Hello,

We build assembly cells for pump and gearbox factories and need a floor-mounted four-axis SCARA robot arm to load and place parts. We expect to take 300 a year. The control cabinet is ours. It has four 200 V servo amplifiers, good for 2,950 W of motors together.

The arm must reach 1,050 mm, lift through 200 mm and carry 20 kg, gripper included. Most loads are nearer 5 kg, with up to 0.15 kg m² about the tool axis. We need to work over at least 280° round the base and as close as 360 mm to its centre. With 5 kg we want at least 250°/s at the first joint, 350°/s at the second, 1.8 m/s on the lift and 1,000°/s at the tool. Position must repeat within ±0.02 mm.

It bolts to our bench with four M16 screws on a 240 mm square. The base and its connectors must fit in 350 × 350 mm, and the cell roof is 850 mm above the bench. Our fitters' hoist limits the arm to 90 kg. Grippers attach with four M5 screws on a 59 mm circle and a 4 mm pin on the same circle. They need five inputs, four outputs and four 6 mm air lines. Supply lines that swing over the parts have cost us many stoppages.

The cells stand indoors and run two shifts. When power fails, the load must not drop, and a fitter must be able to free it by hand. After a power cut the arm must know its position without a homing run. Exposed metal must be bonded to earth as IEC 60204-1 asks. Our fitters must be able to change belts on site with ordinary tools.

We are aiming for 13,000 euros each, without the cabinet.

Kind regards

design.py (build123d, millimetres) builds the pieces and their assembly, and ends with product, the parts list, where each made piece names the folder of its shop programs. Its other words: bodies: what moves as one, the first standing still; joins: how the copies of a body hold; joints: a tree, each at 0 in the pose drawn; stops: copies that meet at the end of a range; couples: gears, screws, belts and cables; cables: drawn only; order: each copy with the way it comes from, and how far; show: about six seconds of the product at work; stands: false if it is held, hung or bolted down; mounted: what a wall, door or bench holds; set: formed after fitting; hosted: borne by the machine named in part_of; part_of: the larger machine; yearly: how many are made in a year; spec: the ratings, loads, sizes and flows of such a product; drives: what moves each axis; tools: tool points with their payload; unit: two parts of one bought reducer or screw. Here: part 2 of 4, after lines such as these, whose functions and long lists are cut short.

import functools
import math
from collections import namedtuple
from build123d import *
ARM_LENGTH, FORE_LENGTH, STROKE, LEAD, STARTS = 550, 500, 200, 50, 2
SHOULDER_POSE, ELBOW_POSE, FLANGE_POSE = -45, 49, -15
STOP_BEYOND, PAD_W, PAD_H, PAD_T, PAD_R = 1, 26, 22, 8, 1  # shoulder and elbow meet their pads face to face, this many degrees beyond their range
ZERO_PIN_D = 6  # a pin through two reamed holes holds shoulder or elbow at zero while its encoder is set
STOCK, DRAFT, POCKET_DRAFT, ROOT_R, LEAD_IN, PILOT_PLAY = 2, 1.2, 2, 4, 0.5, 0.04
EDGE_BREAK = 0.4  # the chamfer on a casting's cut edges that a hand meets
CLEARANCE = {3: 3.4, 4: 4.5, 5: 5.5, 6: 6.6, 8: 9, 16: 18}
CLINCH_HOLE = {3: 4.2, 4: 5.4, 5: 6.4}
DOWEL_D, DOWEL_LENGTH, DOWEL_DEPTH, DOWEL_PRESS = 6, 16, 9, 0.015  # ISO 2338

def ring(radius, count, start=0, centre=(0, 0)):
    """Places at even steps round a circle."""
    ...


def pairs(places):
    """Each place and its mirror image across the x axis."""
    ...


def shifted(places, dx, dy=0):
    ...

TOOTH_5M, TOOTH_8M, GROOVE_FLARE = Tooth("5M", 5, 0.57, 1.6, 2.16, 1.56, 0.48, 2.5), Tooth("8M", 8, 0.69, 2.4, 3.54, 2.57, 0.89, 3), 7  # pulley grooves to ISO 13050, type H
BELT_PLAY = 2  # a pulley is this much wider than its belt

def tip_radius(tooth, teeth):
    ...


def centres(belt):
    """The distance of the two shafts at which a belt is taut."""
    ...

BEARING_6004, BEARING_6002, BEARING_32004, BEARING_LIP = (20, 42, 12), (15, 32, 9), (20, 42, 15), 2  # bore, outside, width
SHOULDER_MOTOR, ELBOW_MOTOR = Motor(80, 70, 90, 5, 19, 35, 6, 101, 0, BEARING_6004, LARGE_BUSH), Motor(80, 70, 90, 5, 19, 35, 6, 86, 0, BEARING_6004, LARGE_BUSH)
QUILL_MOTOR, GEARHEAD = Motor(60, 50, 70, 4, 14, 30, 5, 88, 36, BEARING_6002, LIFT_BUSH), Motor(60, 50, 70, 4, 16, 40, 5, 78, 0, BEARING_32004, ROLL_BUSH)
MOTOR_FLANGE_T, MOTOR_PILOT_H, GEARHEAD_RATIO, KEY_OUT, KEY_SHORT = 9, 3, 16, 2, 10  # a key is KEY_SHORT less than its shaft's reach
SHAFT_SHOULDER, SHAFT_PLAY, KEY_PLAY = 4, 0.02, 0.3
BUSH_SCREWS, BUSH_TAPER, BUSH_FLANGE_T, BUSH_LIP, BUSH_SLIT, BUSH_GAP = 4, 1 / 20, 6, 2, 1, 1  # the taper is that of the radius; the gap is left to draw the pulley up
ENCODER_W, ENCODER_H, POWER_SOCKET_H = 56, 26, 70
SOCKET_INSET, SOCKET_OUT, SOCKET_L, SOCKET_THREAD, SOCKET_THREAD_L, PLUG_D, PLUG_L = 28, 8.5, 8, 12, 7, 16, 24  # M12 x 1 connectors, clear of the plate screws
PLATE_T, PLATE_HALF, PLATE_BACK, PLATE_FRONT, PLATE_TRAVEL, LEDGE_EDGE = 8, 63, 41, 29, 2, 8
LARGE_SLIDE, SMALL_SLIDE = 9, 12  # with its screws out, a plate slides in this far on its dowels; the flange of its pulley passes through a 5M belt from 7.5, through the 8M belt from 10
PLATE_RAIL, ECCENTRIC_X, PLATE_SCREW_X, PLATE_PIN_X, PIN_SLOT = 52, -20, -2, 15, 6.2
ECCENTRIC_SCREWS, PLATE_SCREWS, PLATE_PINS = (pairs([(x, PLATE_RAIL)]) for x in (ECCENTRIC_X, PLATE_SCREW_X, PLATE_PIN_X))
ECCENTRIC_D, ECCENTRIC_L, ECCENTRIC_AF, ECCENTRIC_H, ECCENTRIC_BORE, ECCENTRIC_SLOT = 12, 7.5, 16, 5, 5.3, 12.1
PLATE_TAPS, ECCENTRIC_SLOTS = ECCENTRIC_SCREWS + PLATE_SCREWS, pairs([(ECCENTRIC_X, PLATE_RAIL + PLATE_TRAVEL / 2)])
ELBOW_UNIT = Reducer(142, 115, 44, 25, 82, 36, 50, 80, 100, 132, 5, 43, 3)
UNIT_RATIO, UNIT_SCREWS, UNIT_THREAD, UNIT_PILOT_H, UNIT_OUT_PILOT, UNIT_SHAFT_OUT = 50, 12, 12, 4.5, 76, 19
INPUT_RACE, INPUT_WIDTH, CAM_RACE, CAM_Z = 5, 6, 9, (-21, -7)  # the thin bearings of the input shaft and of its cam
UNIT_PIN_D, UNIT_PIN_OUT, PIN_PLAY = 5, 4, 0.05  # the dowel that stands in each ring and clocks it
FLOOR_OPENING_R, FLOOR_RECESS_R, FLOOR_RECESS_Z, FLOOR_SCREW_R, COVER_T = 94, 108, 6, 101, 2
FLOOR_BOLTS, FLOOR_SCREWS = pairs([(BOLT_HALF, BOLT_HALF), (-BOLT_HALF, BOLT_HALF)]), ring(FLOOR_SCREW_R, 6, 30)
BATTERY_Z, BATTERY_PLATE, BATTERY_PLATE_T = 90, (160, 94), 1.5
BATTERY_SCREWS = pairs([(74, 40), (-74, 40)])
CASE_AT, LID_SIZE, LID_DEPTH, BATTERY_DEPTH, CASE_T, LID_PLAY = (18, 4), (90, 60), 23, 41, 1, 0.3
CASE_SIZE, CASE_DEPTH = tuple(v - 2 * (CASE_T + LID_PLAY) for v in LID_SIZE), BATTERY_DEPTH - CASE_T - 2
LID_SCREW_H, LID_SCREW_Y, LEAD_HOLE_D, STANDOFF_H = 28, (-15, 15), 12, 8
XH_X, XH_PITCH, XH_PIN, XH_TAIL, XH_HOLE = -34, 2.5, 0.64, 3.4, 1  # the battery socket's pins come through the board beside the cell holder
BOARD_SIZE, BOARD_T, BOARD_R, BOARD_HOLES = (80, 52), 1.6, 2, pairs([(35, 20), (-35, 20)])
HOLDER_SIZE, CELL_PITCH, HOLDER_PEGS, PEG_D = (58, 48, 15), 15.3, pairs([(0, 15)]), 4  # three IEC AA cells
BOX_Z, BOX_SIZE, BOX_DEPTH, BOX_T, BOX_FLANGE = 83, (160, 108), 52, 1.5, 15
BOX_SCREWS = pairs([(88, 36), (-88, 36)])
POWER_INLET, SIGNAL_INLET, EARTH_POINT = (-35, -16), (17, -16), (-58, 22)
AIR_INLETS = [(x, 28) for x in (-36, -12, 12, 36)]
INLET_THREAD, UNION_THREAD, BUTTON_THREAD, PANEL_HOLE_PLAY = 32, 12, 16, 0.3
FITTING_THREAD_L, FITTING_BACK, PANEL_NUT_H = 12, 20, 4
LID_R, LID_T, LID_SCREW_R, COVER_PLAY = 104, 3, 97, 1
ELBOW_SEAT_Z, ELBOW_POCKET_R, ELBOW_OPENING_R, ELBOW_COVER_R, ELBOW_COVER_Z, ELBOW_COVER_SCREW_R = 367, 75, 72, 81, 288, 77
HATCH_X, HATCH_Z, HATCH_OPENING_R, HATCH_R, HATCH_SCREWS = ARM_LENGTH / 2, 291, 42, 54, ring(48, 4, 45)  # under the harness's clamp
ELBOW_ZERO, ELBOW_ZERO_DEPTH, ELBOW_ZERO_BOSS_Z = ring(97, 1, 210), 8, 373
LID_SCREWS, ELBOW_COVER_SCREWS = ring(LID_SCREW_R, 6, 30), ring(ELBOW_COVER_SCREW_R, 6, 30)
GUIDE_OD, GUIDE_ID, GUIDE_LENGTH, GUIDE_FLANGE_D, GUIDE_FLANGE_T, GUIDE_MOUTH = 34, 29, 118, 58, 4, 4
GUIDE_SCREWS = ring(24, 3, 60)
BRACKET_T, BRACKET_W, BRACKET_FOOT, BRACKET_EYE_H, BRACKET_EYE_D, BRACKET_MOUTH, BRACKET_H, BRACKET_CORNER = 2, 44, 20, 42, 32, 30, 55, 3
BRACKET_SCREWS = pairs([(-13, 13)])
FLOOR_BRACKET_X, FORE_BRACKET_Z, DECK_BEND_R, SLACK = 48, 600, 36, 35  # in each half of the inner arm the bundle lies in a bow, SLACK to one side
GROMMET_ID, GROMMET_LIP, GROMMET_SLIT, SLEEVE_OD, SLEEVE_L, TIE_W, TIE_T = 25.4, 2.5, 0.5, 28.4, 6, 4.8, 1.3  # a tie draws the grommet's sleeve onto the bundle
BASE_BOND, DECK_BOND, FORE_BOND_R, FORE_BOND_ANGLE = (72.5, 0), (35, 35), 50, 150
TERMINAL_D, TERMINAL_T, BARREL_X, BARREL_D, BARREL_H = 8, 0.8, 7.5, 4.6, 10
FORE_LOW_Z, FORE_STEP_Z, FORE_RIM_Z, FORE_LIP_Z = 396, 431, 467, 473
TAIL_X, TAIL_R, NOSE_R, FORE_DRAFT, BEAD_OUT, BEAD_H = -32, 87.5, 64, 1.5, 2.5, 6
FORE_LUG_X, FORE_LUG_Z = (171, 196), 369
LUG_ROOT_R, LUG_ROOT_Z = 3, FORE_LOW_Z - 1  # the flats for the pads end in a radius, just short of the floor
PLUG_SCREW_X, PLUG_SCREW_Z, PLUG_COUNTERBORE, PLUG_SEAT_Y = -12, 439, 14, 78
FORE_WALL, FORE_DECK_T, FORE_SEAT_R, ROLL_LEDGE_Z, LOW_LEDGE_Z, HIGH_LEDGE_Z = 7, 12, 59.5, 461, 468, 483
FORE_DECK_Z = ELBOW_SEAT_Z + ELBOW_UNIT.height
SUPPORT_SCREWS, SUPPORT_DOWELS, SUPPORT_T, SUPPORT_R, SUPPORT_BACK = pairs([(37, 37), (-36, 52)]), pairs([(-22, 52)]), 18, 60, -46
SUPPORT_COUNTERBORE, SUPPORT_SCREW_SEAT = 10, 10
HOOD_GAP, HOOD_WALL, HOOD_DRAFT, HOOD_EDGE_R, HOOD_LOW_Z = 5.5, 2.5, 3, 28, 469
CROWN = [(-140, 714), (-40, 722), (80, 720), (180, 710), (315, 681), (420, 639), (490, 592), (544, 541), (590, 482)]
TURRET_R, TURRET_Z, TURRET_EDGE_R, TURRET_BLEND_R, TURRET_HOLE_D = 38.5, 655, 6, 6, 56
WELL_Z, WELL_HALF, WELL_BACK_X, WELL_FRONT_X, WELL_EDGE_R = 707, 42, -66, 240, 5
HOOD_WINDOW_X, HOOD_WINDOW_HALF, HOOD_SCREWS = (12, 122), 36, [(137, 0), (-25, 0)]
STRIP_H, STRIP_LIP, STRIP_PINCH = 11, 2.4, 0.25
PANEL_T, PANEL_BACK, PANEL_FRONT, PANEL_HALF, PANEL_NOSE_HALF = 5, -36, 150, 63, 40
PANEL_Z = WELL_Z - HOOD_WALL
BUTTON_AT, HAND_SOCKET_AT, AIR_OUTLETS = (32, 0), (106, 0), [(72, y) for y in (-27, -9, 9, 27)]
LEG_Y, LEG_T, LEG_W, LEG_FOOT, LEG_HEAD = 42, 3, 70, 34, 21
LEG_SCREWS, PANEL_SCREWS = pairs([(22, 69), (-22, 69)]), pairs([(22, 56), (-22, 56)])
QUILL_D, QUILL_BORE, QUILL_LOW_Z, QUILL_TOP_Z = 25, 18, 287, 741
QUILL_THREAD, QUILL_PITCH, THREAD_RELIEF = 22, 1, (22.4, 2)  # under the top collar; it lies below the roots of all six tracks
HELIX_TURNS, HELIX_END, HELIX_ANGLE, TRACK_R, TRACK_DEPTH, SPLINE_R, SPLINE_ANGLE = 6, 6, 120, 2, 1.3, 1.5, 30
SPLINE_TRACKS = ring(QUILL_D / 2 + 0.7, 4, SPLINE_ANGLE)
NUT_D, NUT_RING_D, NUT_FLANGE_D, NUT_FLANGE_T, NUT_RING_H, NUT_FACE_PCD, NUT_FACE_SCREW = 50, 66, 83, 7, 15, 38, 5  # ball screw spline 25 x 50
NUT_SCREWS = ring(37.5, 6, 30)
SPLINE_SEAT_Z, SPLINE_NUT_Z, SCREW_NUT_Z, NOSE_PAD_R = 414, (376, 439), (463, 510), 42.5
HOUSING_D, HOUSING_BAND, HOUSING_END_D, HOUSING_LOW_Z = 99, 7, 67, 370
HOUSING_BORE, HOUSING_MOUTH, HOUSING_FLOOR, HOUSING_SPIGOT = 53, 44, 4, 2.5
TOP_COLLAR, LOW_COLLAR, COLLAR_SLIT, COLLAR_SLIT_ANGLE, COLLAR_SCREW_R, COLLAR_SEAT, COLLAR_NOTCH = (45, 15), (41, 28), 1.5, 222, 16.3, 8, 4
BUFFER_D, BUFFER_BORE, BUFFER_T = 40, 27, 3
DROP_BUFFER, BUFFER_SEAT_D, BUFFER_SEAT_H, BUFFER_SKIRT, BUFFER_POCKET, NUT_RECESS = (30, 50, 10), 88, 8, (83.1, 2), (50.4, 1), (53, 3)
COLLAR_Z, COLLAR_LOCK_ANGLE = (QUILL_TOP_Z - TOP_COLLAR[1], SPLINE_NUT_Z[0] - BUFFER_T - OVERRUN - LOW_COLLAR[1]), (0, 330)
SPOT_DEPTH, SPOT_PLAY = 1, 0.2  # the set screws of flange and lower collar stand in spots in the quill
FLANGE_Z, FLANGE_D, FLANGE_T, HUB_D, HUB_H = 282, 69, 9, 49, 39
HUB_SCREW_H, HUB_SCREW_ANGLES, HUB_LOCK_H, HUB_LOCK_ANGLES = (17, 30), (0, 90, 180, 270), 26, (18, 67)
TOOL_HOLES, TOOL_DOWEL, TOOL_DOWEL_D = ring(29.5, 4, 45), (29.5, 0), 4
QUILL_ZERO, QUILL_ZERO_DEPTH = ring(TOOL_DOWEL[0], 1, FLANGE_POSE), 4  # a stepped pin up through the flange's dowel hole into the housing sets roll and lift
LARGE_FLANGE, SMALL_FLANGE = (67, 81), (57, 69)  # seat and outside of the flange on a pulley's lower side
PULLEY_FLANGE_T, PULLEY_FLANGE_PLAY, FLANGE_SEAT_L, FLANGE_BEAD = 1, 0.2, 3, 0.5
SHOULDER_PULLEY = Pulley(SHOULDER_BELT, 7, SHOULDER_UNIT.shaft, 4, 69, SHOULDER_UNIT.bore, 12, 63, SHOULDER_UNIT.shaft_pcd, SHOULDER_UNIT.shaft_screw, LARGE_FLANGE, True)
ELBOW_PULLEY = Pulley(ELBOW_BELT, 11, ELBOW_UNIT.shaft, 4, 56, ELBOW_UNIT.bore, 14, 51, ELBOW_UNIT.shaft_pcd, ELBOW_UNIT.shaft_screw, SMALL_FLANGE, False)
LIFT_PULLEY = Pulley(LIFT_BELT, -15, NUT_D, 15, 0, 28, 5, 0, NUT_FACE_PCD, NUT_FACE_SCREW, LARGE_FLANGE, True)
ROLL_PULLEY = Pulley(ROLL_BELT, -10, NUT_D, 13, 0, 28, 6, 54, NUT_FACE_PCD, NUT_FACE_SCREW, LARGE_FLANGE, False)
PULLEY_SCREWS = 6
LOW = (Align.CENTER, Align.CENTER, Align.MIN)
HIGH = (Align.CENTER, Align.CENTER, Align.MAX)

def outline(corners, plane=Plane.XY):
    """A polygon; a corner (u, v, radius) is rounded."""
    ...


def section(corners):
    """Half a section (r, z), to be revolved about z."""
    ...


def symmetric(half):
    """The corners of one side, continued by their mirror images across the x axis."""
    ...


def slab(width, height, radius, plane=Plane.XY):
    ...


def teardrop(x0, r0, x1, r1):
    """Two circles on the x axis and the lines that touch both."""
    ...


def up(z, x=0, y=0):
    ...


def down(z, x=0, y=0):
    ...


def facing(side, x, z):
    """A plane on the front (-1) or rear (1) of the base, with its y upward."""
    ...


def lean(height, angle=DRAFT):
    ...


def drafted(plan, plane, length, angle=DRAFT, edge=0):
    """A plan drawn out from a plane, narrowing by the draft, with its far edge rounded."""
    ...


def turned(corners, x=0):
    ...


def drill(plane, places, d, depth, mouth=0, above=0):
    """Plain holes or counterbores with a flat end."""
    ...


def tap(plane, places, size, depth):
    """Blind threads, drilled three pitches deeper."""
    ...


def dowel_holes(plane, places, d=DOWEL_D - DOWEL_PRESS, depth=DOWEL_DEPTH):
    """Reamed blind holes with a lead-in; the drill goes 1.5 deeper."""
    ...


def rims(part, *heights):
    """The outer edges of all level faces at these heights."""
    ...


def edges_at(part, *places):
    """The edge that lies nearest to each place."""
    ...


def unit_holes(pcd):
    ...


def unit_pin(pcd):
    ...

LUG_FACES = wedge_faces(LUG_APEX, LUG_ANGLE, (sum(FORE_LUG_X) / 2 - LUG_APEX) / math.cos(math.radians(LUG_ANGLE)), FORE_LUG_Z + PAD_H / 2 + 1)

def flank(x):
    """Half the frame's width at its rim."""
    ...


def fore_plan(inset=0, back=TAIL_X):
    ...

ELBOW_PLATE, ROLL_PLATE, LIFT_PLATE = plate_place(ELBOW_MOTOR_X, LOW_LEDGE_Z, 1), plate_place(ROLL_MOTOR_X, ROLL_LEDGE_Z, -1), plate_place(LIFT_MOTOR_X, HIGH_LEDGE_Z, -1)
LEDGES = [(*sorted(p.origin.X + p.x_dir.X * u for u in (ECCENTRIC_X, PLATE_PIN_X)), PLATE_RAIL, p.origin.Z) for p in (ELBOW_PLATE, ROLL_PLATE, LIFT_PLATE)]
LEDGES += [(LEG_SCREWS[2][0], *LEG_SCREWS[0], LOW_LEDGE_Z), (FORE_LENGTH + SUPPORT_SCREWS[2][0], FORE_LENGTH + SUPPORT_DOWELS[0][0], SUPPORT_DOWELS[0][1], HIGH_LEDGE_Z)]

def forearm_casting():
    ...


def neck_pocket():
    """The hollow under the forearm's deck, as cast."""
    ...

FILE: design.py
# What is milled off the low ledges, between the lips: from x, to x, half the width, the height of the face
LOW_FACES = [(x0 - LEDGE_EDGE - 1, x1 + LEDGE_EDGE + 1, round(flank(x1 + LEDGE_EDGE + 12) - FORE_WALL, 1), z) for x0, x1, y, z in LEDGES if z < HIGH_LEDGE_Z]
FORE_BOND, = ring(FORE_BOND_R, 1, FORE_BOND_ANGLE)
PLUG_SEAT = Plane((PLUG_SCREW_X, PLUG_SEAT_Y, PLUG_SCREW_Z), x_dir=(1, 0, 0), z_dir=(0, 1, 0))
PLUG_MOUTH = PLUG_SEAT.offset(flank(PLUG_SCREW_X) - lean(FORE_RIM_Z - PLUG_SCREW_Z, FORE_DRAFT) - PLUG_SEAT_Y)


def make_forearm_frame():
    unit, deck = ELBOW_UNIT, FORE_DECK_Z + FORE_DECK_T
    with BuildPart() as part:
        add(forearm_casting())
        add(neck_pocket(), mode=Mode.SUBTRACT)
        with Locations(up(deck), down(FORE_DECK_Z)):
            Cylinder(FORE_SEAT_R, 2 * STOCK, align=LOW, mode=Mode.SUBTRACT)
        drill(down(FORE_DECK_Z), [(0, 0)], unit.pilot, FORE_DECK_T, LEAD_IN)
        drill(up(deck), unit_holes(unit.inner_pcd), CLEARANCE[unit.screw], FORE_DECK_T)
        drill(up(deck), [FORE_BOND], 4, FORE_DECK_T)
        drill(down(FORE_DECK_Z), unit_pin(unit.inner_pcd), UNIT_PIN_D + PIN_PLAY, FORE_DECK_T, 0.3)
        split(bisect_by=up(HIGH_LEDGE_Z), keep=Keep.BOTTOM)
        for x0, x1, half, z in LOW_FACES:
            with Locations(((x0 + x1) / 2, 0, z)):
                Box(x1 - x0, 2 * half, 2 * STOCK, align=LOW, mode=Mode.SUBTRACT)
        for plate in (ELBOW_PLATE, ROLL_PLATE, LIFT_PLATE):
            tap(plate, PLATE_TAPS, 5, 13)
            dowel_holes(plate, PLATE_PINS)
        tap(up(LOW_LEDGE_Z), LEG_SCREWS, 5, 12)
        tap(up(HIGH_LEDGE_Z, FORE_LENGTH), SUPPORT_SCREWS, 5, 13)
        dowel_holes(up(HIGH_LEDGE_Z, FORE_LENGTH), SUPPORT_DOWELS)
        nose = up(SPLINE_SEAT_Z, FORE_LENGTH)
        with Locations(nose):
            Cylinder(NOSE_PAD_R, 2 * STOCK, align=LOW, mode=Mode.SUBTRACT)
        drill(nose, [(0, 0)], NUT_RING_D, SPLINE_SEAT_Z - FORE_LOW_Z, LEAD_IN)
        drill(down(FORE_LOW_Z, FORE_LENGTH), [(0, 0)], NUT_RING_D, 1, LEAD_IN)
        drill(nose, NUT_SCREWS, CLEARANCE[4], SPLINE_SEAT_Z - FORE_LOW_Z)
        for face in LUG_FACES:
            across = Plane((face.origin.X, face.origin.Y, 0), x_dir=face.z_dir, z_dir=face.z_dir.cross(Vector(0, 0, 1)))
            flat = outline([(0, FORE_LUG_Z - 1), (2 * PAD_T, FORE_LUG_Z - 1), (2 * PAD_T, LUG_ROOT_Z), (0, LUG_ROOT_Z, LUG_ROOT_R)], across)
            extrude(flat, PAD_W, both=True, mode=Mode.SUBTRACT)
        drill(up(FORE_STEP_Z + FORE_WALL), ELBOW_ZERO, ZERO_PIN_D, FORE_WALL)
        drill(PLUG_SEAT.offset(12), [(0, 0)], PLUG_COUNTERBORE, 12)
        tap(PLUG_SEAT, [(0, 0)], 6, 10)
        chamfer(rims(part, FORE_LUG_Z, FORE_LOW_Z) + edges_at(part, PLUG_MOUTH.origin), EDGE_BREAK)
    return part.part


# ---- Hood: vacuum-formed ABS

def crown_plan(inset):
    """The hood seen from the side: all that lies under its crown."""
    with BuildLine(mode=Mode.PRIVATE):
        crown = Spline(*CROWN)
    places = [crown @ (k / 16) + (crown % (k / 16)).cross(Vector(0, 0, 1)) * inset for k in range(17)]
    with BuildSketch(Plane.XZ.offset(120)) as side:
        with BuildLine():
            Spline(*places, tangents=(crown % 0, crown % 1))
            Polyline(places[-1], (places[-1].X, FORE_LOW_Z), (places[0].X, FORE_LOW_Z), places[0])
        make_face()
    return side.sketch


@functools.cache
def hood_form(inset, low):
    """The hood as a solid from the height low upward; with its wall as inset, the tool that it is drawn over."""
    grow = lean(HOOD_LOW_Z - low, HOOD_DRAFT)
    with BuildPart() as part:
        add(drafted(fore_plan(inset - HOOD_GAP - grow), up(low), 760 - low, HOOD_DRAFT))
        extrude(crown_plan(inset), 240, dir=(0, 1, 0), mode=Mode.INTERSECT)
        fillet(part.faces().sort_by(Axis.Z)[-1].edges(), HOOD_EDGE_R - inset)
        foot = TURRET_R - inset + lean(TURRET_Z - 500, HOOD_DRAFT)
        add(Pos(FORE_LENGTH, 0) * turned([(0, 500), (foot, 500), (TURRET_R - inset, TURRET_Z - inset, TURRET_EDGE_R - inset), (0, TURRET_Z - inset)]))
        seam = [e for e in part.edges(Select.NEW)]
        fillet(seam, TURRET_BLEND_R + inset)
        flare = lean(30, 12)
        well = slab(WELL_FRONT_X - WELL_BACK_X + 2 * (flare + inset), 2 * (WELL_HALF + flare + inset), 30 + inset)
        add(drafted(well, down(WELL_Z + 30, (WELL_FRONT_X + WELL_BACK_X) / 2), 30 + inset, 12, 3 + inset), mode=Mode.SUBTRACT)
        fillet(part.edges(Select.NEW), WELL_EDGE_R - inset)
    return part.part


def make_hood():
    with BuildPart() as part:
        add(hood_form(0, HOOD_LOW_Z))
        add(hood_form(HOOD_WALL, HOOD_LOW_Z - 20), mode=Mode.SUBTRACT)
        drill(up(TURRET_Z + 1), [(FORE_LENGTH, 0)], TURRET_HOLE_D, 10)
        extrude(slab(HOOD_WINDOW_X[1] - HOOD_WINDOW_X[0], 2 * HOOD_WINDOW_HALF, 8, up(WELL_Z + 1, sum(HOOD_WINDOW_X) / 2)), -10, mode=Mode.SUBTRACT)
        drill(up(WELL_Z + 1), HOOD_SCREWS, 6, 10)
    return part.part


def make_rim_strip():
    """Rubber edge trim, pushed on round the hood's edge; its lips pinch the wall."""
    x, inner, outer = FORE_LENGTH + NOSE_R, HOOD_GAP - HOOD_WALL, HOOD_GAP
    top, slant = FORE_RIM_Z + STRIP_H, lean(FORE_RIM_Z + STRIP_H - HOOD_LOW_Z, HOOD_DRAFT)
    lips = [(inner - STRIP_LIP, FORE_RIM_Z), (outer + STRIP_LIP, FORE_RIM_Z, 3.5), (outer + STRIP_LIP, top - 2.5, 4), (outer - slant - STRIP_PINCH, top), (outer, HOOD_LOW_Z),
            (inner, HOOD_LOW_Z), (inner - slant + STRIP_PINCH, top), (inner - STRIP_LIP, top - 1)]
    with BuildPart() as part:
        sweep(section([(x + u, *rest) for u, *rest in lips]), fore_plan().wire(), is_frenet=True)
    return part.part


# ---- Sheet pieces

def bent(path, t, plane):
    """The section of a sheet with square bends of inside radius t; the metal lies left of the path."""
    ways = [(Vector(*b) - Vector(*a)).normalized() for a, b in zip(path, path[1:])]
    lefts = [Vector(-w.Y, w.X) * t for w in ways]
    near, far = [path[0]], [tuple(Vector(*path[0]) + lefts[0])[:2]]
    for corner, a, b in zip(path[1:], lefts, lefts[1:]):
        outside = a.cross(b).Z > 0
        near.append((*corner, 2 * t if outside else t))
        far.append((*tuple(Vector(*corner) + a + b)[:2], t if outside else 2 * t))
    return outline([*near, path[-1], tuple(Vector(*path[-1]) + lefts[-1])[:2], *far[::-1]], plane)


TRAY_RELIEF, TRAY_GAP = 1.2, 0.2


def tray(size, depth, t, lip=0):
    """A box folded up from its floor, with relieved corners; lips turn outward from the two short walls."""
    a, b = size[0] / 2, size[1] / 2
    ends = [(-a, depth), (-a, 0), (a, 0), (a, depth)]
    if lip:
        ends = [(-a - lip, depth - t), (-a, depth - t), (-a, 0), (a, 0), (a, depth - t), (a + lip, depth - t)]
    high = depth - 0.5 * bool(lip)
    with BuildPart() as part:
        for path, half, turn in ((ends, b, 0), ([(-b, high), (-b, 0), (b, 0), (b, high)], a, 90)):
            with BuildPart(mode=Mode.PRIVATE) as walls:
                extrude(bent(path, t, Plane.XZ.offset(half - t - TRAY_GAP)), 2 * (half - t - TRAY_GAP), dir=(0, 1, 0))
                with Locations(*pairs([(0, half - t)])):
                    Box(400, 2 * t, 2 * t + TRAY_RELIEF, align=LOW, mode=Mode.SUBTRACT)
            add(walls.part, rotation=(0, 0, turn))
    return part.part


def cover(radius, t, screws):
    with BuildPart() as part:
        Cylinder(radius, t, align=LOW)
        drill(up(t), screws, CLEARANCE[4], t)
    return part.part


def make_shoulder_lid():
    return cover(LID_R, LID_T, LID_SCREWS)


def make_elbow_cover():
    return cover(ELBOW_COVER_R, COVER_T, ELBOW_COVER_SCREWS)


def bracket_cover(radius, screws, bracket_x):
    """A cover that carries a harness bracket on two clinch nuts."""
    with BuildPart() as part:
        add(cover(radius, COVER_T, screws))
        drill(up(COVER_T), shifted(BRACKET_SCREWS, bracket_x), CLINCH_HOLE[4], COVER_T)
    return part.part


def make_floor_cover():
    return bracket_cover(FLOOR_RECESS_R - COVER_PLAY, FLOOR_SCREWS, FLOOR_BRACKET_X)


def make_hatch_cover():
    return bracket_cover(HATCH_R, HATCH_SCREWS, 0)


def make_battery_plate():
    with BuildPart() as part:
        extrude(slab(*BATTERY_PLATE, 6), BATTERY_PLATE_T)
        drill(up(BATTERY_PLATE_T), BATTERY_SCREWS, CLEARANCE[4], BATTERY_PLATE_T)
        drill(up(BATTERY_PLATE_T), shifted([CASE_AT], XH_X), LEAD_HOLE_D + 2, BATTERY_PLATE_T)
    return part.part


def side_wall(size, height):
    """The outside of a tray's wall toward -x, at a height above its floor."""
    return Plane((-size[0] / 2, 0, height), x_dir=(0, 1, 0), z_dir=(-1, 0, 0))


LID_SCREW_PLACES = [(y, 0) for y in LID_SCREW_Y]


def make_battery_case():
    with BuildPart() as part:
        add(tray(CASE_SIZE, CASE_DEPTH, CASE_T))
        drill(up(CASE_T), [(XH_X, 0)], LEAD_HOLE_D, CASE_T)
        drill(up(CASE_T), BOARD_HOLES, CLINCH_HOLE[3], CASE_T)
        drill(side_wall(CASE_SIZE, LID_SCREW_H), LID_SCREW_PLACES, CLINCH_HOLE[3], CASE_T)
    return part.part


def make_battery_lid():
    with BuildPart() as part:
        add(tray(LID_SIZE, LID_DEPTH, CASE_T))
        drill(side_wall(LID_SIZE, BATTERY_DEPTH - LID_SCREW_H), LID_SCREW_PLACES, CLEARANCE[3], CASE_T)
    return part.part


def make_battery_board():
    with BuildPart() as part:
        extrude(slab(*BOARD_SIZE, BOARD_R), BOARD_T)
        drill(up(BOARD_T), BOARD_HOLES, 3.2, BOARD_T)
        drill(up(BOARD_T), HOLDER_PEGS, PEG_D, BOARD_T)
        drill(up(BOARD_T), pairs([(XH_X, XH_PITCH / 2)]), XH_HOLE, BOARD_T)
    return part.part


BOX_HOLES = [([POWER_INLET, SIGNAL_INLET], INLET_THREAD + PANEL_HOLE_PLAY), (AIR_INLETS, UNION_THREAD + PANEL_HOLE_PLAY), ([EARTH_POINT], CLINCH_HOLE[4])]


def make_connector_box():
    with BuildPart() as part:
        add(tray(BOX_SIZE, BOX_DEPTH, BOX_T, BOX_FLANGE))
        for places, d in BOX_HOLES:
            drill(up(BOX_T), places, d, BOX_T)
        drill(up(BOX_DEPTH), BOX_SCREWS, CLEARANCE[4], BOX_T)
    return part.part


def make_harness_bracket():
    """Its eye is open, so that the finished harness is laid in from the side."""
    with BuildPart() as part:
        extrude(bent([(-BRACKET_FOOT, 0), (BRACKET_T, 0), (BRACKET_T, BRACKET_H)], BRACKET_T, Plane.XZ.offset(BRACKET_W / 2)), BRACKET_W, dir=(0, 1, 0))
        fillet(part.edges().filter_by(Axis.X).group_by(Axis.Z)[-1], BRACKET_CORNER)
        drill(up(BRACKET_T), BRACKET_SCREWS, CLEARANCE[4], BRACKET_T)
        drill(facing(1, BRACKET_T, BRACKET_EYE_H), [(0, 0)], BRACKET_EYE_D, BRACKET_T)
        with Locations((0, 0, BRACKET_EYE_H)):
            Box(2 * BRACKET_T, BRACKET_MOUTH, BRACKET_H, align=LOW, mode=Mode.SUBTRACT)
    return part.part


LEG_H = PANEL_Z - PANEL_T - LOW_LEDGE_Z
LEG_FOOT_HOLES, LEG_HEAD_HOLES = shifted(LEG_SCREWS[::2], 0, -LEG_Y), shifted(PANEL_SCREWS[::2], 0, -LEG_Y)
LEG_BRACKET = Plane((0, 0, FORE_BRACKET_Z - LOW_LEDGE_Z), x_dir=(0, 0, 1), z_dir=(0, -1, 0))


def make_panel_leg():
    with BuildPart() as part:
        extrude(bent([(LEG_HEAD, LEG_H), (0, LEG_H), (0, 0), (LEG_FOOT, 0)], LEG_T, Plane.YZ.offset(-LEG_W / 2)), LEG_W, dir=(1, 0, 0))
        drill(up(LEG_T), LEG_FOOT_HOLES, CLEARANCE[5], LEG_T)
        drill(up(LEG_H), LEG_HEAD_HOLES, CLINCH_HOLE[4], LEG_T)
        drill(LEG_BRACKET, BRACKET_SCREWS, CLINCH_HOLE[4], LEG_T)
    return part.part


def make_tool_panel():
    with BuildPart() as part:
        extrude(outline(symmetric([(PANEL_FRONT, PANEL_NOSE_HALF, 6), (LEG_W / 2 + 5, PANEL_HALF, 10), (PANEL_BACK, PANEL_HALF, 6)])), PANEL_T)
        face = up(PANEL_T)
        drill(face, PANEL_SCREWS, CLEARANCE[4], PANEL_T)
        drill(face, HOOD_SCREWS, CLINCH_HOLE[5], PANEL_T)
        drill(face, AIR_OUTLETS, UNION_THREAD + PANEL_HOLE_PLAY, PANEL_T)
        drill(face, [BUTTON_AT, HAND_SOCKET_AT], BUTTON_THREAD + PANEL_HOLE_PLAY, PANEL_T)
    return part.part


def make_stop_pad():
    with BuildPart() as part:
        extrude(slab(PAD_W, PAD_H, PAD_R), PAD_T)
    return part.part


def flat_ring(bore, outside, t):
    with BuildPart() as part:
        Cylinder(outside / 2, t, align=LOW)
        drill(up(t), [(0, 0)], bore, t)
    return part.part


def make_stroke_buffer():
    """Ends the upward stroke. It turns with the spline nut, as the collar that meets it does."""
    return flat_ring(BUFFER_BORE, BUFFER_D, BUFFER_T)


def make_drop_buffer():
    """Ends the downward stroke, and catches a loaded quill that falls with its brake released."""
    return flat_ring(*DROP_BUFFER)


def pulley_flange(seat, outside):
    return flat_ring(seat + PULLEY_FLANGE_PLAY, outside, PULLEY_FLANGE_T)


def make_large_pulley_flange():
    return pulley_flange(*LARGE_FLANGE)


def make_small_pulley_flange():
    return pulley_flange(*SMALL_FLANGE)


# ---- Milled pieces

def plate_plan():
    return outline(symmetric([(PLATE_BACK, 41, 6), (PLATE_FRONT, PLATE_HALF, 6), (ECCENTRIC_X - 11, PLATE_HALF, 6), (-PLATE_BACK, 42, 6)]))


def motor_holes(motor, start=45):
    return ring(motor.pcd / 2, 4, start)


def pin_slots(slide):
    """The middles of the two dowel slots, and the length between their ends' centres."""
    return shifted(PLATE_PINS, (slide - PLATE_TRAVEL) / 2), slide + PLATE_TRAVEL


def motor_plate(motor, holes, slide):
    """Slides in on two dowels to take its belt, and out again. Two eccentrics in cross slots then draw the belt taut; their screws and two more lock it. All are turned from the motor's side."""
    slots, length = pin_slots(slide)
    with BuildPart() as part:
        extrude(plate_plan(), PLATE_T)
        with BuildSketch():
            with Locations(*PLATE_SCREWS):
                SlotCenterToCenter(2 * PLATE_TRAVEL, CLEARANCE[5])
            with Locations(*slots):
                SlotCenterToCenter(length, PIN_SLOT)
            with Locations(*ECCENTRIC_SLOTS):
                SlotCenterToCenter(PLATE_TRAVEL, ECCENTRIC_SLOT, 90)
        extrude(amount=PLATE_T, mode=Mode.SUBTRACT)
        drill(up(PLATE_T), [(0, 0)], motor.pilot, PLATE_T, LEAD_IN)
        drill(up(PLATE_T), holes, motor.screw, PLATE_T)
    return part.part


SMALL_PLATE_HOLES = motor_holes(QUILL_MOTOR) + motor_holes(GEARHEAD, 0)


def make_large_motor_plate():
    return motor_plate(ELBOW_MOTOR, motor_holes(ELBOW_MOTOR), LARGE_SLIDE)


def make_small_motor_plate():
    return motor_plate(QUILL_MOTOR, SMALL_PLATE_HOLES, SMALL_SLIDE)


def support_plan():
    with BuildSketch() as plan:
        with BuildLine():
            ThreePointArc((0, -SUPPORT_R), (SUPPORT_R, 0), (0, SUPPORT_R))
            FilletPolyline((0, SUPPORT_R), (SUPPORT_BACK, SUPPORT_R), (SUPPORT_BACK, -SUPPORT_R), (0, -SUPPORT_R), radius=6)
        make_face()
    return plan.sketch


def make_nut_support():
    face = up(SUPPORT_T)
    with BuildPart() as part:
        extrude(support_plan(), SUPPORT_T)
        drill(face, [(0, 0)], NUT_RING_D, SUPPORT_T, LEAD_IN)
        tap(face, NUT_SCREWS, 4, 11)
        drill(face, SUPPORT_SCREWS, CLEARANCE[5], SUPPORT_T)
        drill(face, SUPPORT_SCREWS, SUPPORT_COUNTERBORE, SUPPORT_T - SUPPORT_SCREW_SEAT)
        drill(down(0), SUPPORT_DOWELS, DOWEL_D + PIN_PLAY, SUPPORT_T, 0.3)
    return part.part


# ---- Turned pieces

def hexagon(across, height, z=0):
    with BuildSketch(up(z)) as plan:
        RegularPolygon(across / 2, 6, major_radius=False)
    return extrude(plan.sketch, height, mode=Mode.PRIVATE)


def make_tension_eccentric():
    """Turns on its screw, off centre; half a turn moves a motor plate through its travel. z = 0 bears on the plate."""
    r, c = ECCENTRIC_D / 2, LEAD_IN
    with BuildPart() as part:
        add(hexagon(ECCENTRIC_AF, ECCENTRIC_H))
        revolve(section([(0, -ECCENTRIC_L), (r - c, -ECCENTRIC_L), (r, c - ECCENTRIC_L), (r, 0), (0, 0)]), Axis.Z)
        drill(up(ECCENTRIC_H), [(-PLATE_TRAVEL, 0)], ECCENTRIC_BORE, ECCENTRIC_H + ECCENTRIC_L)
    return part.part


@functools.cache
def toothed(tooth, teeth):
    """The section of a pulley: each groove has a round root, flared flanks and rounded tips."""
    tip, flare = tip_radius(tooth, teeth), tooth.depth * math.sin(math.radians(GROOVE_FLARE))
    groove = teardrop(0, tooth.root_r, tooth.depth, tooth.root_r + flare)
    with BuildSketch() as plan:
        Circle(tip)
        with PolarLocations(tip - tooth.depth + tooth.root_r, teeth):
            add(groove, mode=Mode.SUBTRACT)
        fillet([v for v in plan.vertices() if math.hypot(v.X, v.Y) > tip - 0.01], tooth.tip_r)
    return plan.sketch


def pulley_ends(p):
    """Where a driven pulley's teeth end, and where the pulley does."""
    end = p.start + p.belt.width + BELT_PLAY
    return end, end + FLANGE_SEAT_L * p.hanging


def flange_face(p):
    """The lower end of a driven pulley's teeth."""
    return up(pulley_ends(p)[0]) if p.hanging else down(p.start)


def driven_pulley(p, staked=True):
    """A ring pulley, centred on its shaft or nut by a pilot and screwed to its end face. The end of its flange's seat is rolled over the flange."""
    (end, top), seat, centre = pulley_ends(p), p.flange[0] / 2, [(0, 0)]
    lip = [(seat, PULLEY_FLANGE_T), (seat + FLANGE_BEAD, PULLEY_FLANGE_T), (seat - FLANGE_BEAD, FLANGE_SEAT_L)] if staked else [(seat, FLANGE_SEAT_L)]
    with BuildPart() as part:
        extrude(up(p.start) * toothed(p.belt.tooth, p.belt.driven), end - p.start, dir=(0, 0, 1))
        if p.hub:
            with Locations((0, 0, p.start)):
                Cylinder(p.hub / 2, p.start + p.pilot_depth, align=HIGH)
        add(flange_face(p).location * turned([(0, 0), (seat, 0), *lip, (0, FLANGE_SEAT_L)]))
        drill(down(-p.pilot_depth), centre, p.pilot, p.pilot_depth, LEAD_IN)
        if p.pocket:
            drill(up(top), centre, p.pocket, top - p.web)
        drill(up(p.web), centre, p.bore, p.web)
        drill(up(p.web), ring(p.pcd / 2, PULLEY_SCREWS), CLEARANCE[p.screw], p.web)
    return part.part

def make_shoulder_pulley():
    return driven_pulley(SHOULDER_PULLEY)


def make_elbow_pulley():
    return driven_pulley(ELBOW_PULLEY)


def make_lift_pulley():
    return driven_pulley(LIFT_PULLEY)


def make_roll_pulley():
    return driven_pulley(ROLL_PULLEY)


def make_guide_tube():
    """Stands still inside a reducer's fast hollow shaft and keeps the harness off it."""
    inner, outer, seat = GUIDE_ID / 2, (GUIDE_OD - PILOT_PLAY) / 2, GUIDE_FLANGE_D / 2
    with BuildPart() as part:
        revolve(section([(inner, GUIDE_FLANGE_T, GUIDE_MOUTH), (seat, GUIDE_FLANGE_T), (seat, 0), (outer, 0), (outer, LEAD_IN - GUIDE_LENGTH), (outer - LEAD_IN, -GUIDE_LENGTH),
                         (inner + 1, -GUIDE_LENGTH), (inner, 1 - GUIDE_LENGTH)]), Axis.Z)
        drill(up(GUIDE_FLANGE_T), GUIDE_SCREWS, CLEARANCE[4], GUIDE_FLANGE_T)
    return part.part


HOUSING_H = FORE_LOW_Z - HOUSING_LOW_Z


def make_quill_housing():
    spigot, floor = (NUT_RING_D - PILOT_PLAY) / 2, HOUSING_FLOOR - HOUSING_H
    with BuildPart() as part:
        revolve(section([(HOUSING_BORE / 2, HOUSING_SPIGOT), (spigot - LEAD_IN, HOUSING_SPIGOT), (spigot, HOUSING_SPIGOT - LEAD_IN), (spigot, 0), (HOUSING_D / 2, 0),
                         (HOUSING_D / 2, -HOUSING_BAND), (HOUSING_END_D / 2, -HOUSING_H), (HOUSING_MOUTH / 2, -HOUSING_H), (HOUSING_MOUTH / 2, floor), (HOUSING_BORE / 2, floor)]), Axis.Z)
        tap(up(0), NUT_SCREWS, 4, 12)
        drill(up(QUILL_ZERO_DEPTH - HOUSING_H), QUILL_ZERO, TOOL_DOWEL_D, QUILL_ZERO_DEPTH)
    return part.part


def make_buffer_seat():
    """Bridges the spinning ball nut and stands on its bearing's fixed flange, at z = 0."""
    bore, r, c = DROP_BUFFER[0] / 2, BUFFER_SEAT_D / 2, LEAD_IN
    with BuildPart() as part:
        revolve(section([(bore, -BUFFER_SKIRT[1]), (r, -BUFFER_SKIRT[1]), (r, BUFFER_SEAT_H - c), (r - c, BUFFER_SEAT_H), (bore, BUFFER_SEAT_H)]), Axis.Z)
        drill(down(-BUFFER_SKIRT[1]), [(0, 0)], *BUFFER_SKIRT, c)
        drill(down(0), [(0, 0)], *NUT_RECESS)
        drill(up(BUFFER_SEAT_H), [(0, 0)], *BUFFER_POCKET)
        drill(up(BUFFER_SEAT_H), NUT_SCREWS, CLEARANCE[4], BUFFER_SEAT_H)
    return part.part


def radial(angle, radius, z):
    """A plane that touches a round face from outside."""
    way = Vector(1, 0, 0).rotate(Axis.Z, angle)
    return Plane(way * radius + Vector(0, 0, z), x_dir=(0, 0, 1), z_dir=way)


def collar_seat(height):
    return Plane((COLLAR_SCREW_R, -COLLAR_SEAT, height / 2), x_dir=(1, 0, 0), z_dir=(0, -1, 0))


COLLAR_LOCKS = [radial(lock - COLLAR_SLIT_ANGLE, d / 2, height / 2) for (d, height), lock in zip((TOP_COLLAR, LOW_COLLAR), COLLAR_LOCK_ANGLE)]


def collar(d, height, bore, lock):
    """A slit collar; a screw across the slit draws it shut, and a set screw locks it on the quill."""
    r, c, seat = bore / 2, LEAD_IN, collar_seat(height)
    with BuildPart() as part:
        revolve(section([(r + c, 0), (d / 2 - c, 0), (d / 2, c), (d / 2, height - c), (d / 2 - c, height), (r + c, height), (r, height - c), (r, c)]), Axis.Z)
        Box(d, COLLAR_SLIT, height, align=(Align.MIN, Align.CENTER, Align.MIN), mode=Mode.SUBTRACT)
        with Locations(seat * Pos(10 - COLLAR_NOTCH, 0)):
            Box(20, height, 20, align=LOW, mode=Mode.SUBTRACT)
        drill(seat, [(0, 0)], CLEARANCE[4], COLLAR_SEAT)
        drill(seat, [(0, 0)], 4, d)
        drill(lock, [(0, 0)], 4, d / 2)
    return part.part


def make_top_collar():
    """A clamp nut on the quill's threaded end, screwed down on the shoulder: the thread takes the blow of a falling load."""
    with BuildPart() as part:
        add(collar(*TOP_COLLAR, QUILL_THREAD, COLLAR_LOCKS[0]))
        drill(down(0), [(0, 0)], *THREAD_RELIEF, 0.3)
    return part.part


def make_lower_collar():
    return collar(*LOW_COLLAR, QUILL_D, COLLAR_LOCKS[1])


HUB_SCREWS = [radial(angle, HUB_D / 2, z) for angle in HUB_SCREW_ANGLES for z in HUB_SCREW_H]
HUB_LOCKS = [radial(angle, HUB_D / 2, HUB_LOCK_H) for angle in HUB_LOCK_ANGLES]


def make_tool_flange():
    r, c, seat = QUILL_D / 2, LEAD_IN, QUILL_LOW_Z - FLANGE_Z
    with BuildPart() as part:
        revolve(section([(QUILL_BORE / 2, 0), (FLANGE_D / 2 - c, 0), (FLANGE_D / 2, c), (FLANGE_D / 2, FLANGE_T - c), (FLANGE_D / 2 - c, FLANGE_T), (HUB_D / 2, FLANGE_T), (HUB_D / 2, HUB_H - c),
                         (HUB_D / 2 - c, HUB_H), (r + c, HUB_H), (r, HUB_H - c), (r, seat), (QUILL_BORE / 2, seat)]), Axis.Z)
        drill(up(FLANGE_T), TOOL_HOLES, 5, FLANGE_T)
        drill(up(FLANGE_T), [TOOL_DOWEL], TOOL_DOWEL_D, FLANGE_T)
        for planes, size in ((HUB_SCREWS, 5), (HUB_LOCKS, 4)):
            for plane in planes:
                drill(plane, [(0, 0)], size, HUB_D / 2 - 4)
    return part.part


# ---- Bought units

def unit_levels(u):
    """Radius of the bearing's race, height of the outer ring's top, height of the rollers' middle, half a roller's diagonal."""
    return u.inner / 2 - 3, u.ring - u.height, (u.ring + 4) / 2 - u.height, u.ring / 6


def make_ball_bearing(bore, outside, width):
    """Both rings and the shields between them."""
    a, b = bore / 2, outside / 2
    c, d = a + 0.3 * (b - a), b - 0.3 * (b - a)
    return turned([(a, 0), (c, 0), (c, 0.5), (d, 0.5), (d, 0), (b, 0), (b, width), (d, width), (d, width - 0.5), (c, width - 0.5), (c, width), (a, width)])


def input_bearing(u):
    return u.shaft + 0.02, u.shaft + 2 * INPUT_RACE, INPUT_WIDTH


def input_bearing_levels(u):
    return -4, -u.height


def cam_bearing(u):
    outside = u.teeth - 2.6
    return outside - 2 * CAM_RACE, outside, CAM_Z[1] - CAM_Z[0]


def make_circular_spline(u):
    """With the bearing's inner ring and the input cover; z = 0 is its mounting face."""
    race, top, mid, roll = unit_levels(u)
    pilot, shaft, foot = (u.pilot - PILOT_PLAY) / 2, u.shaft / 2 + 0.03, 9 - u.height
    with BuildPart() as part:
        revolve(section([(shaft, UNIT_PILOT_H), (pilot - LEAD_IN, UNIT_PILOT_H), (pilot, UNIT_PILOT_H - LEAD_IN), (pilot, 0), (u.inner / 2, 0), (u.inner / 2, top + 1), (race, top + 1),
                         (race, mid + roll), (race - roll, mid), (race, mid - roll), (race, foot), (u.teeth / 2, foot), (u.teeth / 2, -4), (shaft, -4)]), Axis.Z)
        drill(down(input_bearing_levels(u)[0]), [(0, 0)], *input_bearing(u)[1:])
        drill(up(0), unit_holes(u.inner_pcd), u.screw, UNIT_THREAD + 1)
        with Locations(*unit_pin(u.inner_pcd)):
            Cone(UNIT_PIN_D / 2, UNIT_PIN_D / 2 - 0.1, UNIT_PIN_OUT, align=LOW)
    return part.part


def make_flexspline(u):
    """The thin hat, with the bearing's outer ring and the output cover."""
    race, top, mid, roll = unit_levels(u)
    race, pilot, shaft, cup, face = race + 0.08, (UNIT_OUT_PILOT - PILOT_PLAY) / 2, u.shaft / 2 + 0.03, u.teeth / 2 - 0.2, -u.height
    with BuildPart() as part:
        revolve(section([(shaft, face - UNIT_PILOT_H), (pilot - LEAD_IN, face - UNIT_PILOT_H), (pilot, face - UNIT_PILOT_H + LEAD_IN), (pilot, face), (u.outer / 2, face), (u.outer / 2, top),
                         (race + 6, top), (race + 6, top - 4), (race, top - 4), (race, mid + roll), (race + roll, mid), (race, mid - roll), (race, face + 8), (cup, face + 8), (cup, -6), (cup - 1, -6),
                         (cup - 1, face + 6), (shaft, face + 6)]), Axis.Z)
        drill(down(input_bearing_levels(u)[1]), [(0, 0)], *input_bearing(u)[1:])
        drill(down(face), unit_holes(u.outer_pcd), u.screw, UNIT_THREAD + 1)
        with Locations(down(face) * Pos(*unit_pin(u.outer_pcd)[0])):
            Cone(UNIT_PIN_D / 2, UNIT_PIN_D / 2 - 0.1, UNIT_PIN_OUT, align=LOW)
    return part.part


def make_crossed_rollers(u):
    race, top, mid, roll = unit_levels(u)
    return turned([(race - roll, mid), (race, mid - roll), (race + roll, mid), (race, mid + roll)])


def make_lip_seal(u):
    race, top, mid, roll = unit_levels(u)
    return turned([(race + 0.03, top - 1), (race + 1, top), (race + 6.08, top), (race + 6.08, top - 4), (race + 4.5, top - 4), (race + 4.5, top - 1.2), (race + 1.5, top - 1.2), (race + 0.03, top - 3)])


def make_wave_generator(u):
    """The hollow input shaft with its cam, drawn round."""
    bore, shaft, cam, low = u.bore / 2, (u.shaft - PILOT_PLAY) / 2, cam_bearing(u)[0] / 2, -u.height - UNIT_PILOT_H + 0.5
    with BuildPart() as part:
        revolve(section([(bore, low), (shaft, low), (shaft, 6.05 - u.height), (shaft + 2, 6.05 - u.height), (shaft + 2, CAM_Z[0]), (cam, CAM_Z[0]), (cam, CAM_Z[1]), (shaft + 2, CAM_Z[1]), (shaft + 2, -4.05), (shaft, -4.05),
                         (shaft, UNIT_SHAFT_OUT - LEAD_IN), (shaft - LEAD_IN, UNIT_SHAFT_OUT), (bore, UNIT_SHAFT_OUT)]), Axis.Z)
        drill(up(UNIT_SHAFT_OUT), ring(u.shaft_pcd / 2, PULLEY_SCREWS), u.shaft_screw, UNIT_THREAD + 1)
    return part.part


def octagon(width, z, height):
    with BuildSketch(up(z)) as plan:
        RegularPolygon(width / 2, 8, major_radius=False, rotation=22.5)
    extrude(plan.sketch, height)


def socket_plane(width, z):
    """Where a plug seats on a motor, brake or encoder; it comes from -x."""
    return Plane((width / 2 - SOCKET_INSET, width / 2 + SOCKET_OUT, z), x_dir=(0, 1, 0), z_dir=(-1, 0, 0))


def socket(width, z):
    """A keyed right-angle connector on the +y side."""
    with Locations((width / 2 - SOCKET_INSET + SOCKET_L / 2, width / 2 - 6, z)):
        Box(SOCKET_L - 1, SOCKET_OUT + 6, PLUG_D - 4, align=(Align.CENTER, Align.MIN, Align.CENTER))
    with Locations(socket_plane(width, z)):
        Cylinder(PLUG_D / 2, SOCKET_L, align=HIGH)
        Cylinder(SOCKET_THREAD / 2, SOCKET_THREAD_L, align=LOW)
    drill(socket_plane(width, z).offset(SOCKET_THREAD_L), [(0, 0)], SOCKET_THREAD - 4, SOCKET_THREAD_L)


def flanged(m, start):
    """A square flange on z = 0 with its pilot and holes."""
    extrude(Rot(0, 0, start - 45) * slab(m.flange, m.flange, m.flange / 12), MOTOR_FLANGE_T)
    pilot = (m.pilot - PILOT_PLAY) / 2
    add(turned([(0, 0), (pilot, 0), (pilot, LEAD_IN - MOTOR_PILOT_H), (pilot - LEAD_IN, -MOTOR_PILOT_H), (0, -MOTOR_PILOT_H)]))
    drill(up(MOTOR_FLANGE_T), motor_holes(m, start), CLEARANCE[m.screw], MOTOR_FLANGE_T)


def keyed_shaft(m, top):
    r, neck = (m.shaft - SHAFT_PLAY) / 2, (m.bearing[0] - SHAFT_PLAY) / 2
    add(turned([(0, -m.reach), (r - LEAD_IN, -m.reach), (r, LEAD_IN - m.reach), (r, -SHAFT_SHOULDER), (neck, -SHAFT_SHOULDER), (neck, top), (0, top)]))
    with Locations((r - 2, 0, 1 - m.reach)):
        Box(2 + KEY_OUT, m.key - 0.02, m.reach - KEY_SHORT, align=(Align.MIN, Align.CENTER, Align.MIN))


def keyway(m, low, high, depth=KEY_OUT + KEY_PLAY):
    with Locations((0, 0, low)):
        Box(m.shaft / 2 + depth, m.key, high - low, align=(Align.MIN, Align.CENTER, Align.MIN), mode=Mode.SUBTRACT)


def motor_bearing_levels(m):
    return BEARING_LIP, m.stack - BEARING_LIP - m.bearing[2]


def make_motor_stator(m):
    (bore, outside, width), (front, rear) = m.bearing, motor_bearing_levels(m)
    with BuildPart() as part:
        flanged(m, 45)
        octagon(m.flange - 1, MOTOR_FLANGE_T, m.stack - MOTOR_FLANGE_T)
        socket(m.flange, POWER_SOCKET_H)
        drill(up(m.stack), [(0, 0)], bore + 1, m.stack + MOTOR_PILOT_H)
        drill(down(front), [(0, 0)], outside, rear + width - front)
        drill(down(front + width), [(0, 0)], outside + 3, rear - front - width)
    return part.part


def make_motor_rotor(m):
    """Shaft, key, magnets, brake disc and the encoder's code disc."""
    (bore, outside, width), (front, rear), end = m.bearing, motor_bearing_levels(m), m.stack + m.brake
    shoulders, magnets = (bore + 4, front + width + 0.05, rear - 0.05), (outside + 2, front + width + 3, rear - 3)
    with BuildPart() as part:
        keyed_shaft(m, end + 10)
        for d, low, high in [shoulders, magnets, (36, end + 8, end + 10), *[(44, m.stack + 4, m.stack + 8)] * bool(m.brake)]:
            with Locations((0, 0, low)):
                Cylinder(d / 2, high - low, align=LOW)
    return part.part


def make_motor_brake(m):
    with BuildPart() as part:
        octagon(m.flange - 1, 0, m.brake)
        socket(m.flange, m.brake / 2)
        drill(up(m.brake), [(0, 0)], m.shaft + 2, m.brake)
        drill(up(8.2), [(0, 0)], 46, 4.4)
    return part.part


def make_encoder():
    with BuildPart() as part:
        octagon(ENCODER_W, 0, ENCODER_H)
        chamfer(part.edges().group_by(Axis.Z)[-1], 1.5)
        socket(ENCODER_W, ENCODER_H / 2)
        drill(down(0), [(0, 0)], 40, ENCODER_H - 10)
    return part.part


def make_motor_plug():
    r, thread = PLUG_D / 2, SOCKET_THREAD / 2
    return turned([(thread, 0), (r, 0), (r, 12), (r - 1.5, 13), (r - 1.5, PLUG_L - 5), (r - 4, PLUG_L), (0, PLUG_L), (0, SOCKET_THREAD_L + 0.6), (thread, SOCKET_THREAD_L + 0.6)])


def make_gearhead_housing():
    """Two planetary stages and the output's tapered roller bearings, which are left off."""
    g = GEARHEAD
    with BuildPart() as part:
        flanged(g, 0)
        Cylinder(g.flange / 2, g.stack - 12, align=LOW)
        extrude(slab(g.flange, g.flange, 5, up(g.stack - 12)), 12)
        drill(up(g.stack), [(0, 0)], QUILL_MOTOR.pilot, g.stack - 10)
        drill(up(10), [(0, 0)], g.bearing[0] + 0.04, 10 + MOTOR_PILOT_H)
        drill(up(g.stack), motor_holes(QUILL_MOTOR), QUILL_MOTOR.screw, 12)
    return part.part


def make_gearhead_carrier():
    with BuildPart() as part:
        keyed_shaft(GEARHEAD, 11)
        with Locations((0, 0, 10.05)):
            Cylinder(QUILL_MOTOR.pilot / 2 - 0.5, 20, align=LOW)
        drill(up(30.05), [(0, 0)], 8.1, 14)
    return part.part


def make_gearhead_sun():
    """The sun pinion and the hub that takes the motor's keyed shaft."""
    seat = GEARHEAD.stack - QUILL_MOTOR.reach
    with BuildPart() as part:
        revolve(section([(0, 17), (4, 17), (4, 30.1), (14, 30.1), (14, GEARHEAD.stack - 6), (0, GEARHEAD.stack - 6)]), Axis.Z)
        drill(down(seat), [(0, 0)], QUILL_MOTOR.shaft, QUILL_MOTOR.reach)
        keyway(QUILL_MOTOR, seat, GEARHEAD.stack)
    return part.part


def bush_levels(m):
    """From the shaft's end: where a motor pulley's hub ends, and both faces of its bush's flange."""
    top = m.bush.length
    return top - BUSH_FLANGE_T - BUSH_GAP, top - BUSH_FLANGE_T, top


def bush_cone(m, z):
    """A corner on the taper that bush and pulley share; its small end just clears the key."""
    return m.shaft / 2 + KEY_OUT + KEY_PLAY + BUSH_TAPER * (z + PULLEY_FLANGE_T), z


def bush_holes(m):
    return ring(m.bush.pcd / 2, BUSH_SCREWS, 45)


def make_taper_bush(m):
    """A slit steel sleeve, drawn as closed on its keyed shaft; its lip stops on the shaft's end, at z = 0. Its jacking threads are left off."""
    (hub, neck, top), low = bush_levels(m), -PULLEY_FLANGE_T
    r, rim, c = (m.shaft - SHAFT_PLAY) / 2, m.bush.flange / 2, LEAD_IN
    with BuildPart() as part:
        revolve(section([(r - BUSH_LIP, low), bush_cone(m, low), bush_cone(m, neck), (rim, neck), (rim, top), (r + c, top), (r, top - c), (r, 0), (r - BUSH_LIP, 0)]), Axis.Z)
        keyway(m, neck, top)
        keyway(m, low, neck, rim)
        with Locations((0, 0, low)):
            Box(BUSH_SLIT, 2 * rim, neck - low, align=LOW, mode=Mode.SUBTRACT)
            Box(rim, BUSH_SLIT, top - low, align=(Align.MAX, Align.CENTER, Align.MIN), mode=Mode.SUBTRACT)
        drill(up(top), bush_holes(m), m.bush.screw, BUSH_FLANGE_T)
    return part.part


def make_motor_pulley(belt, m):
    """A catalogue pulley with two flanges and a taper bore; z = 0 is the shaft's end. Its screws pull it onto the bush, so the motor's shaft takes no thrust from them."""
    width, hub, low = belt.width + BELT_PLAY, bush_levels(m)[0], -PULLEY_FLANGE_T
    with BuildPart() as part:
        extrude(toothed(belt.tooth, belt.driver), width, dir=(0, 0, 1))
        with Locations((0, 0, low), (0, 0, width)):
            Cylinder(tip_radius(belt.tooth, belt.driver) + belt.tooth.rim, PULLEY_FLANGE_T, align=LOW)
        with Locations((0, 0, width)):
            Cylinder(m.bush.flange / 2, hub - width, align=LOW)
        revolve(section([(0, low), bush_cone(m, low), bush_cone(m, hub), (0, hub)]), Axis.Z, mode=Mode.SUBTRACT)
        drill(up(hub), bush_holes(m), CLEARANCE[m.bush.screw], hub - low)
    return part.part


def make_belt(belt):
    """Round its driven pulley at the origin; its teeth are left off."""
    a, b = tip_radius(belt.tooth, belt.driven), tip_radius(belt.tooth, belt.driver)
    with BuildPart() as part:
        extrude(teardrop(0, a + belt.tooth.back, centres(belt), b + belt.tooth.back), belt.width)
        extrude(teardrop(0, a, centres(belt), b), belt.width, mode=Mode.SUBTRACT)
    return part.part


def make_quill_shaft():
    """Hollow, with two right-hand ball tracks and four straight ones. Its maker threads the top end, where the ball tracks run out of the shoulder, and spots it for the set screws."""
    length, r, end, c = QUILL_TOP_Z - QUILL_LOW_Z, QUILL_D / 2 - 0.01, QUILL_THREAD / 2, LEAD_IN
    shoulder, track = length - TOP_COLLAR[1], r - TRACK_DEPTH + TRACK_R
    hub = [(FLANGE_POSE + angle, FLANGE_Z + z, 5) for angle in HUB_SCREW_ANGLES for z in HUB_SCREW_H]
    with BuildPart() as turn:
        with BuildSketch(Plane.XZ):
            with Locations((track, 0)):
                Circle(TRACK_R)
        sweep(path=Edge.make_helix(LEAD, LEAD, track), is_frenet=True)
    with BuildPart() as part:
        revolve(section([(QUILL_BORE / 2, 0), (r - c, 0), (r, c), (r, shoulder), (end, shoulder), (end, length - c), (end - c, length), (QUILL_BORE / 2, length)]), Axis.Z)
        for k in range(HELIX_TURNS):
            for start in range(STARTS):
                add(Pos(0, 0, length - HELIX_END - (k + 1) * LEAD) * Rot(0, 0, HELIX_ANGLE + 360 * start / STARTS) * turn.part, mode=Mode.SUBTRACT)
        drill(up(length + 1), SPLINE_TRACKS, 2 * SPLINE_R, length + 2)
        for angle, z, screw in [*hub, (COLLAR_LOCK_ANGLE[1], COLLAR_Z[1] + LOW_COLLAR[1] / 2, 4)]:
            drill(radial(angle, QUILL_D / 2, z - QUILL_LOW_Z), [(0, 0)], screw + SPOT_PLAY, SPOT_DEPTH)
    return part.part


def quill_nut(low, high, face):
    """A nut that turns in its own bearing; z = 0 is the seat of that bearing's flange, and face is the end that takes the pulley."""
    r, bore, c = (NUT_D - PILOT_PLAY) / 2, QUILL_D / 2 + 0.02, LEAD_IN
    with BuildPart() as part:
        revolve(section([(bore, low), (r - c, low), (r, low + c), (r, -9), (r + 3, -9), (r + 3, 1), (r, 1), (r, high - c), (r - c, high), (bore, high)]), Axis.Z)
        drill(face, ring(NUT_FACE_PCD / 2, PULLEY_SCREWS), NUT_FACE_SCREW, UNIT_THREAD + 1)
    return part.part


SUPPORT_TOP_Z = HIGH_LEDGE_Z + SUPPORT_T


def make_screw_nut():
    low, high = (z - SUPPORT_TOP_Z for z in SCREW_NUT_Z)
    return quill_nut(low, high, down(low))


def make_spline_nut():
    low, high = (z - SPLINE_SEAT_Z for z in SPLINE_NUT_Z)
    with BuildPart() as part:
        add(quill_nut(low, high, up(high)))
        with Locations(*[(x, y, low + 4) for x, y in SPLINE_TRACKS]):
            Cylinder(SPLINE_R - 0.03, high - low - 8, align=LOW)
    return part.part


def make_nut_bearing():
    """The flanged outer ring of a nut's angular contact bearing."""
    r, seat = NUT_D / 2 + 0.02, (NUT_RING_D - PILOT_PLAY) / 2
    with BuildPart() as part:
        revolve(section([(r, -NUT_RING_H), (seat - LEAD_IN, -NUT_RING_H), (seat, LEAD_IN - NUT_RING_H), (seat, 0), (NUT_FLANGE_D / 2, 0), (NUT_FLANGE_D / 2, NUT_FLANGE_T), (r, NUT_FLANGE_T),
                         (r, 1.03), (r + 3, 1.03), (r + 3, -9.03), (r, -9.03)]), Axis.Z)
        drill(up(NUT_FLANGE_T), NUT_SCREWS, CLEARANCE[4], NUT_FLANGE_T)
    return part.part


def make_grommet():
    """Slit toward the bracket's mouth. Its groove is a little larger than the eye, so that it sits tight."""
    r, eye, sleeve, t, lip = GROMMET_ID / 2, BRACKET_EYE_D / 2 + 0.2, SLEEVE_OD / 2, BRACKET_T, GROMMET_LIP
    with BuildPart() as part:
        revolve(section([(r, -lip, 1), (eye + 1, -lip), (eye + 2, 0), (eye, 0), (eye, t), (eye + 2, t), (eye + 1, t + lip), (sleeve, t + lip), (sleeve, t + lip + SLEEVE_L), (r, t + lip + SLEEVE_L, 1)]), Axis.Z)
        Box(GROMMET_SLIT, BRACKET_EYE_D, BRACKET_EYE_D, align=(Align.CENTER, Align.MIN, Align.CENTER), mode=Mode.SUBTRACT)
    return part.part


def make_cable_tie():
    """Drawn tight, with its tail cut off."""
    r = SLEEVE_OD / 2
    with BuildPart() as part:
        Cylinder(r + TIE_T, TIE_W, align=LOW)
        with Locations((0, r + 2.5)):
            Box(7, 5, TIE_W, align=LOW)
        drill(up(TIE_W), [(0, 0)], SLEEVE_OD, TIE_W)
    return part.part


def make_earth_terminal():
    """A crimped ring terminal whose barrel stands upright."""
    with BuildPart() as part:
        extrude(teardrop(0, TERMINAL_D / 2, BARREL_X, BARREL_D / 2 + 0.1), TERMINAL_T)
        with Locations((BARREL_X, 0)):
            Cylinder(BARREL_D / 2, BARREL_H, align=LOW)
        drill(up(TERMINAL_T), [(0, 0)], 4.3, TERMINAL_T)
    return part.part


def receptacle(body, shell, height):
    """A keyed round panel connector for a jam nut, with this half section behind its shell."""
    with BuildPart() as part:
        revolve(section([(0, -FITTING_BACK), *body, (shell / 2, height), (shell / 2 - 1.5, height), (shell / 2 - 1.5, 2), (0, 2)]), Axis.Z)
        with Locations((0, shell / 2 - 1.8, 2)):
            Box(2, 2, height - 3, align=LOW)
        with Locations(*[(x, y, 2) for x, y in ring(shell / 4, 6)]):
            Cylinder(shell / 36, height - 4, align=LOW)
    return part.part


def make_inlet(height):
    """Mounted from behind, so that it stays on the finished harness; z = 0 is the panel's inner face."""
    r = INLET_THREAD / 2
    return receptacle([(r - 2, -FITTING_BACK), (r - 2, -2.5), (r + 5, -2.5), (r + 5, 0), (r, 0), (r, FITTING_THREAD_L), (r - 1, FITTING_THREAD_L)], INLET_THREAD - 2, height)
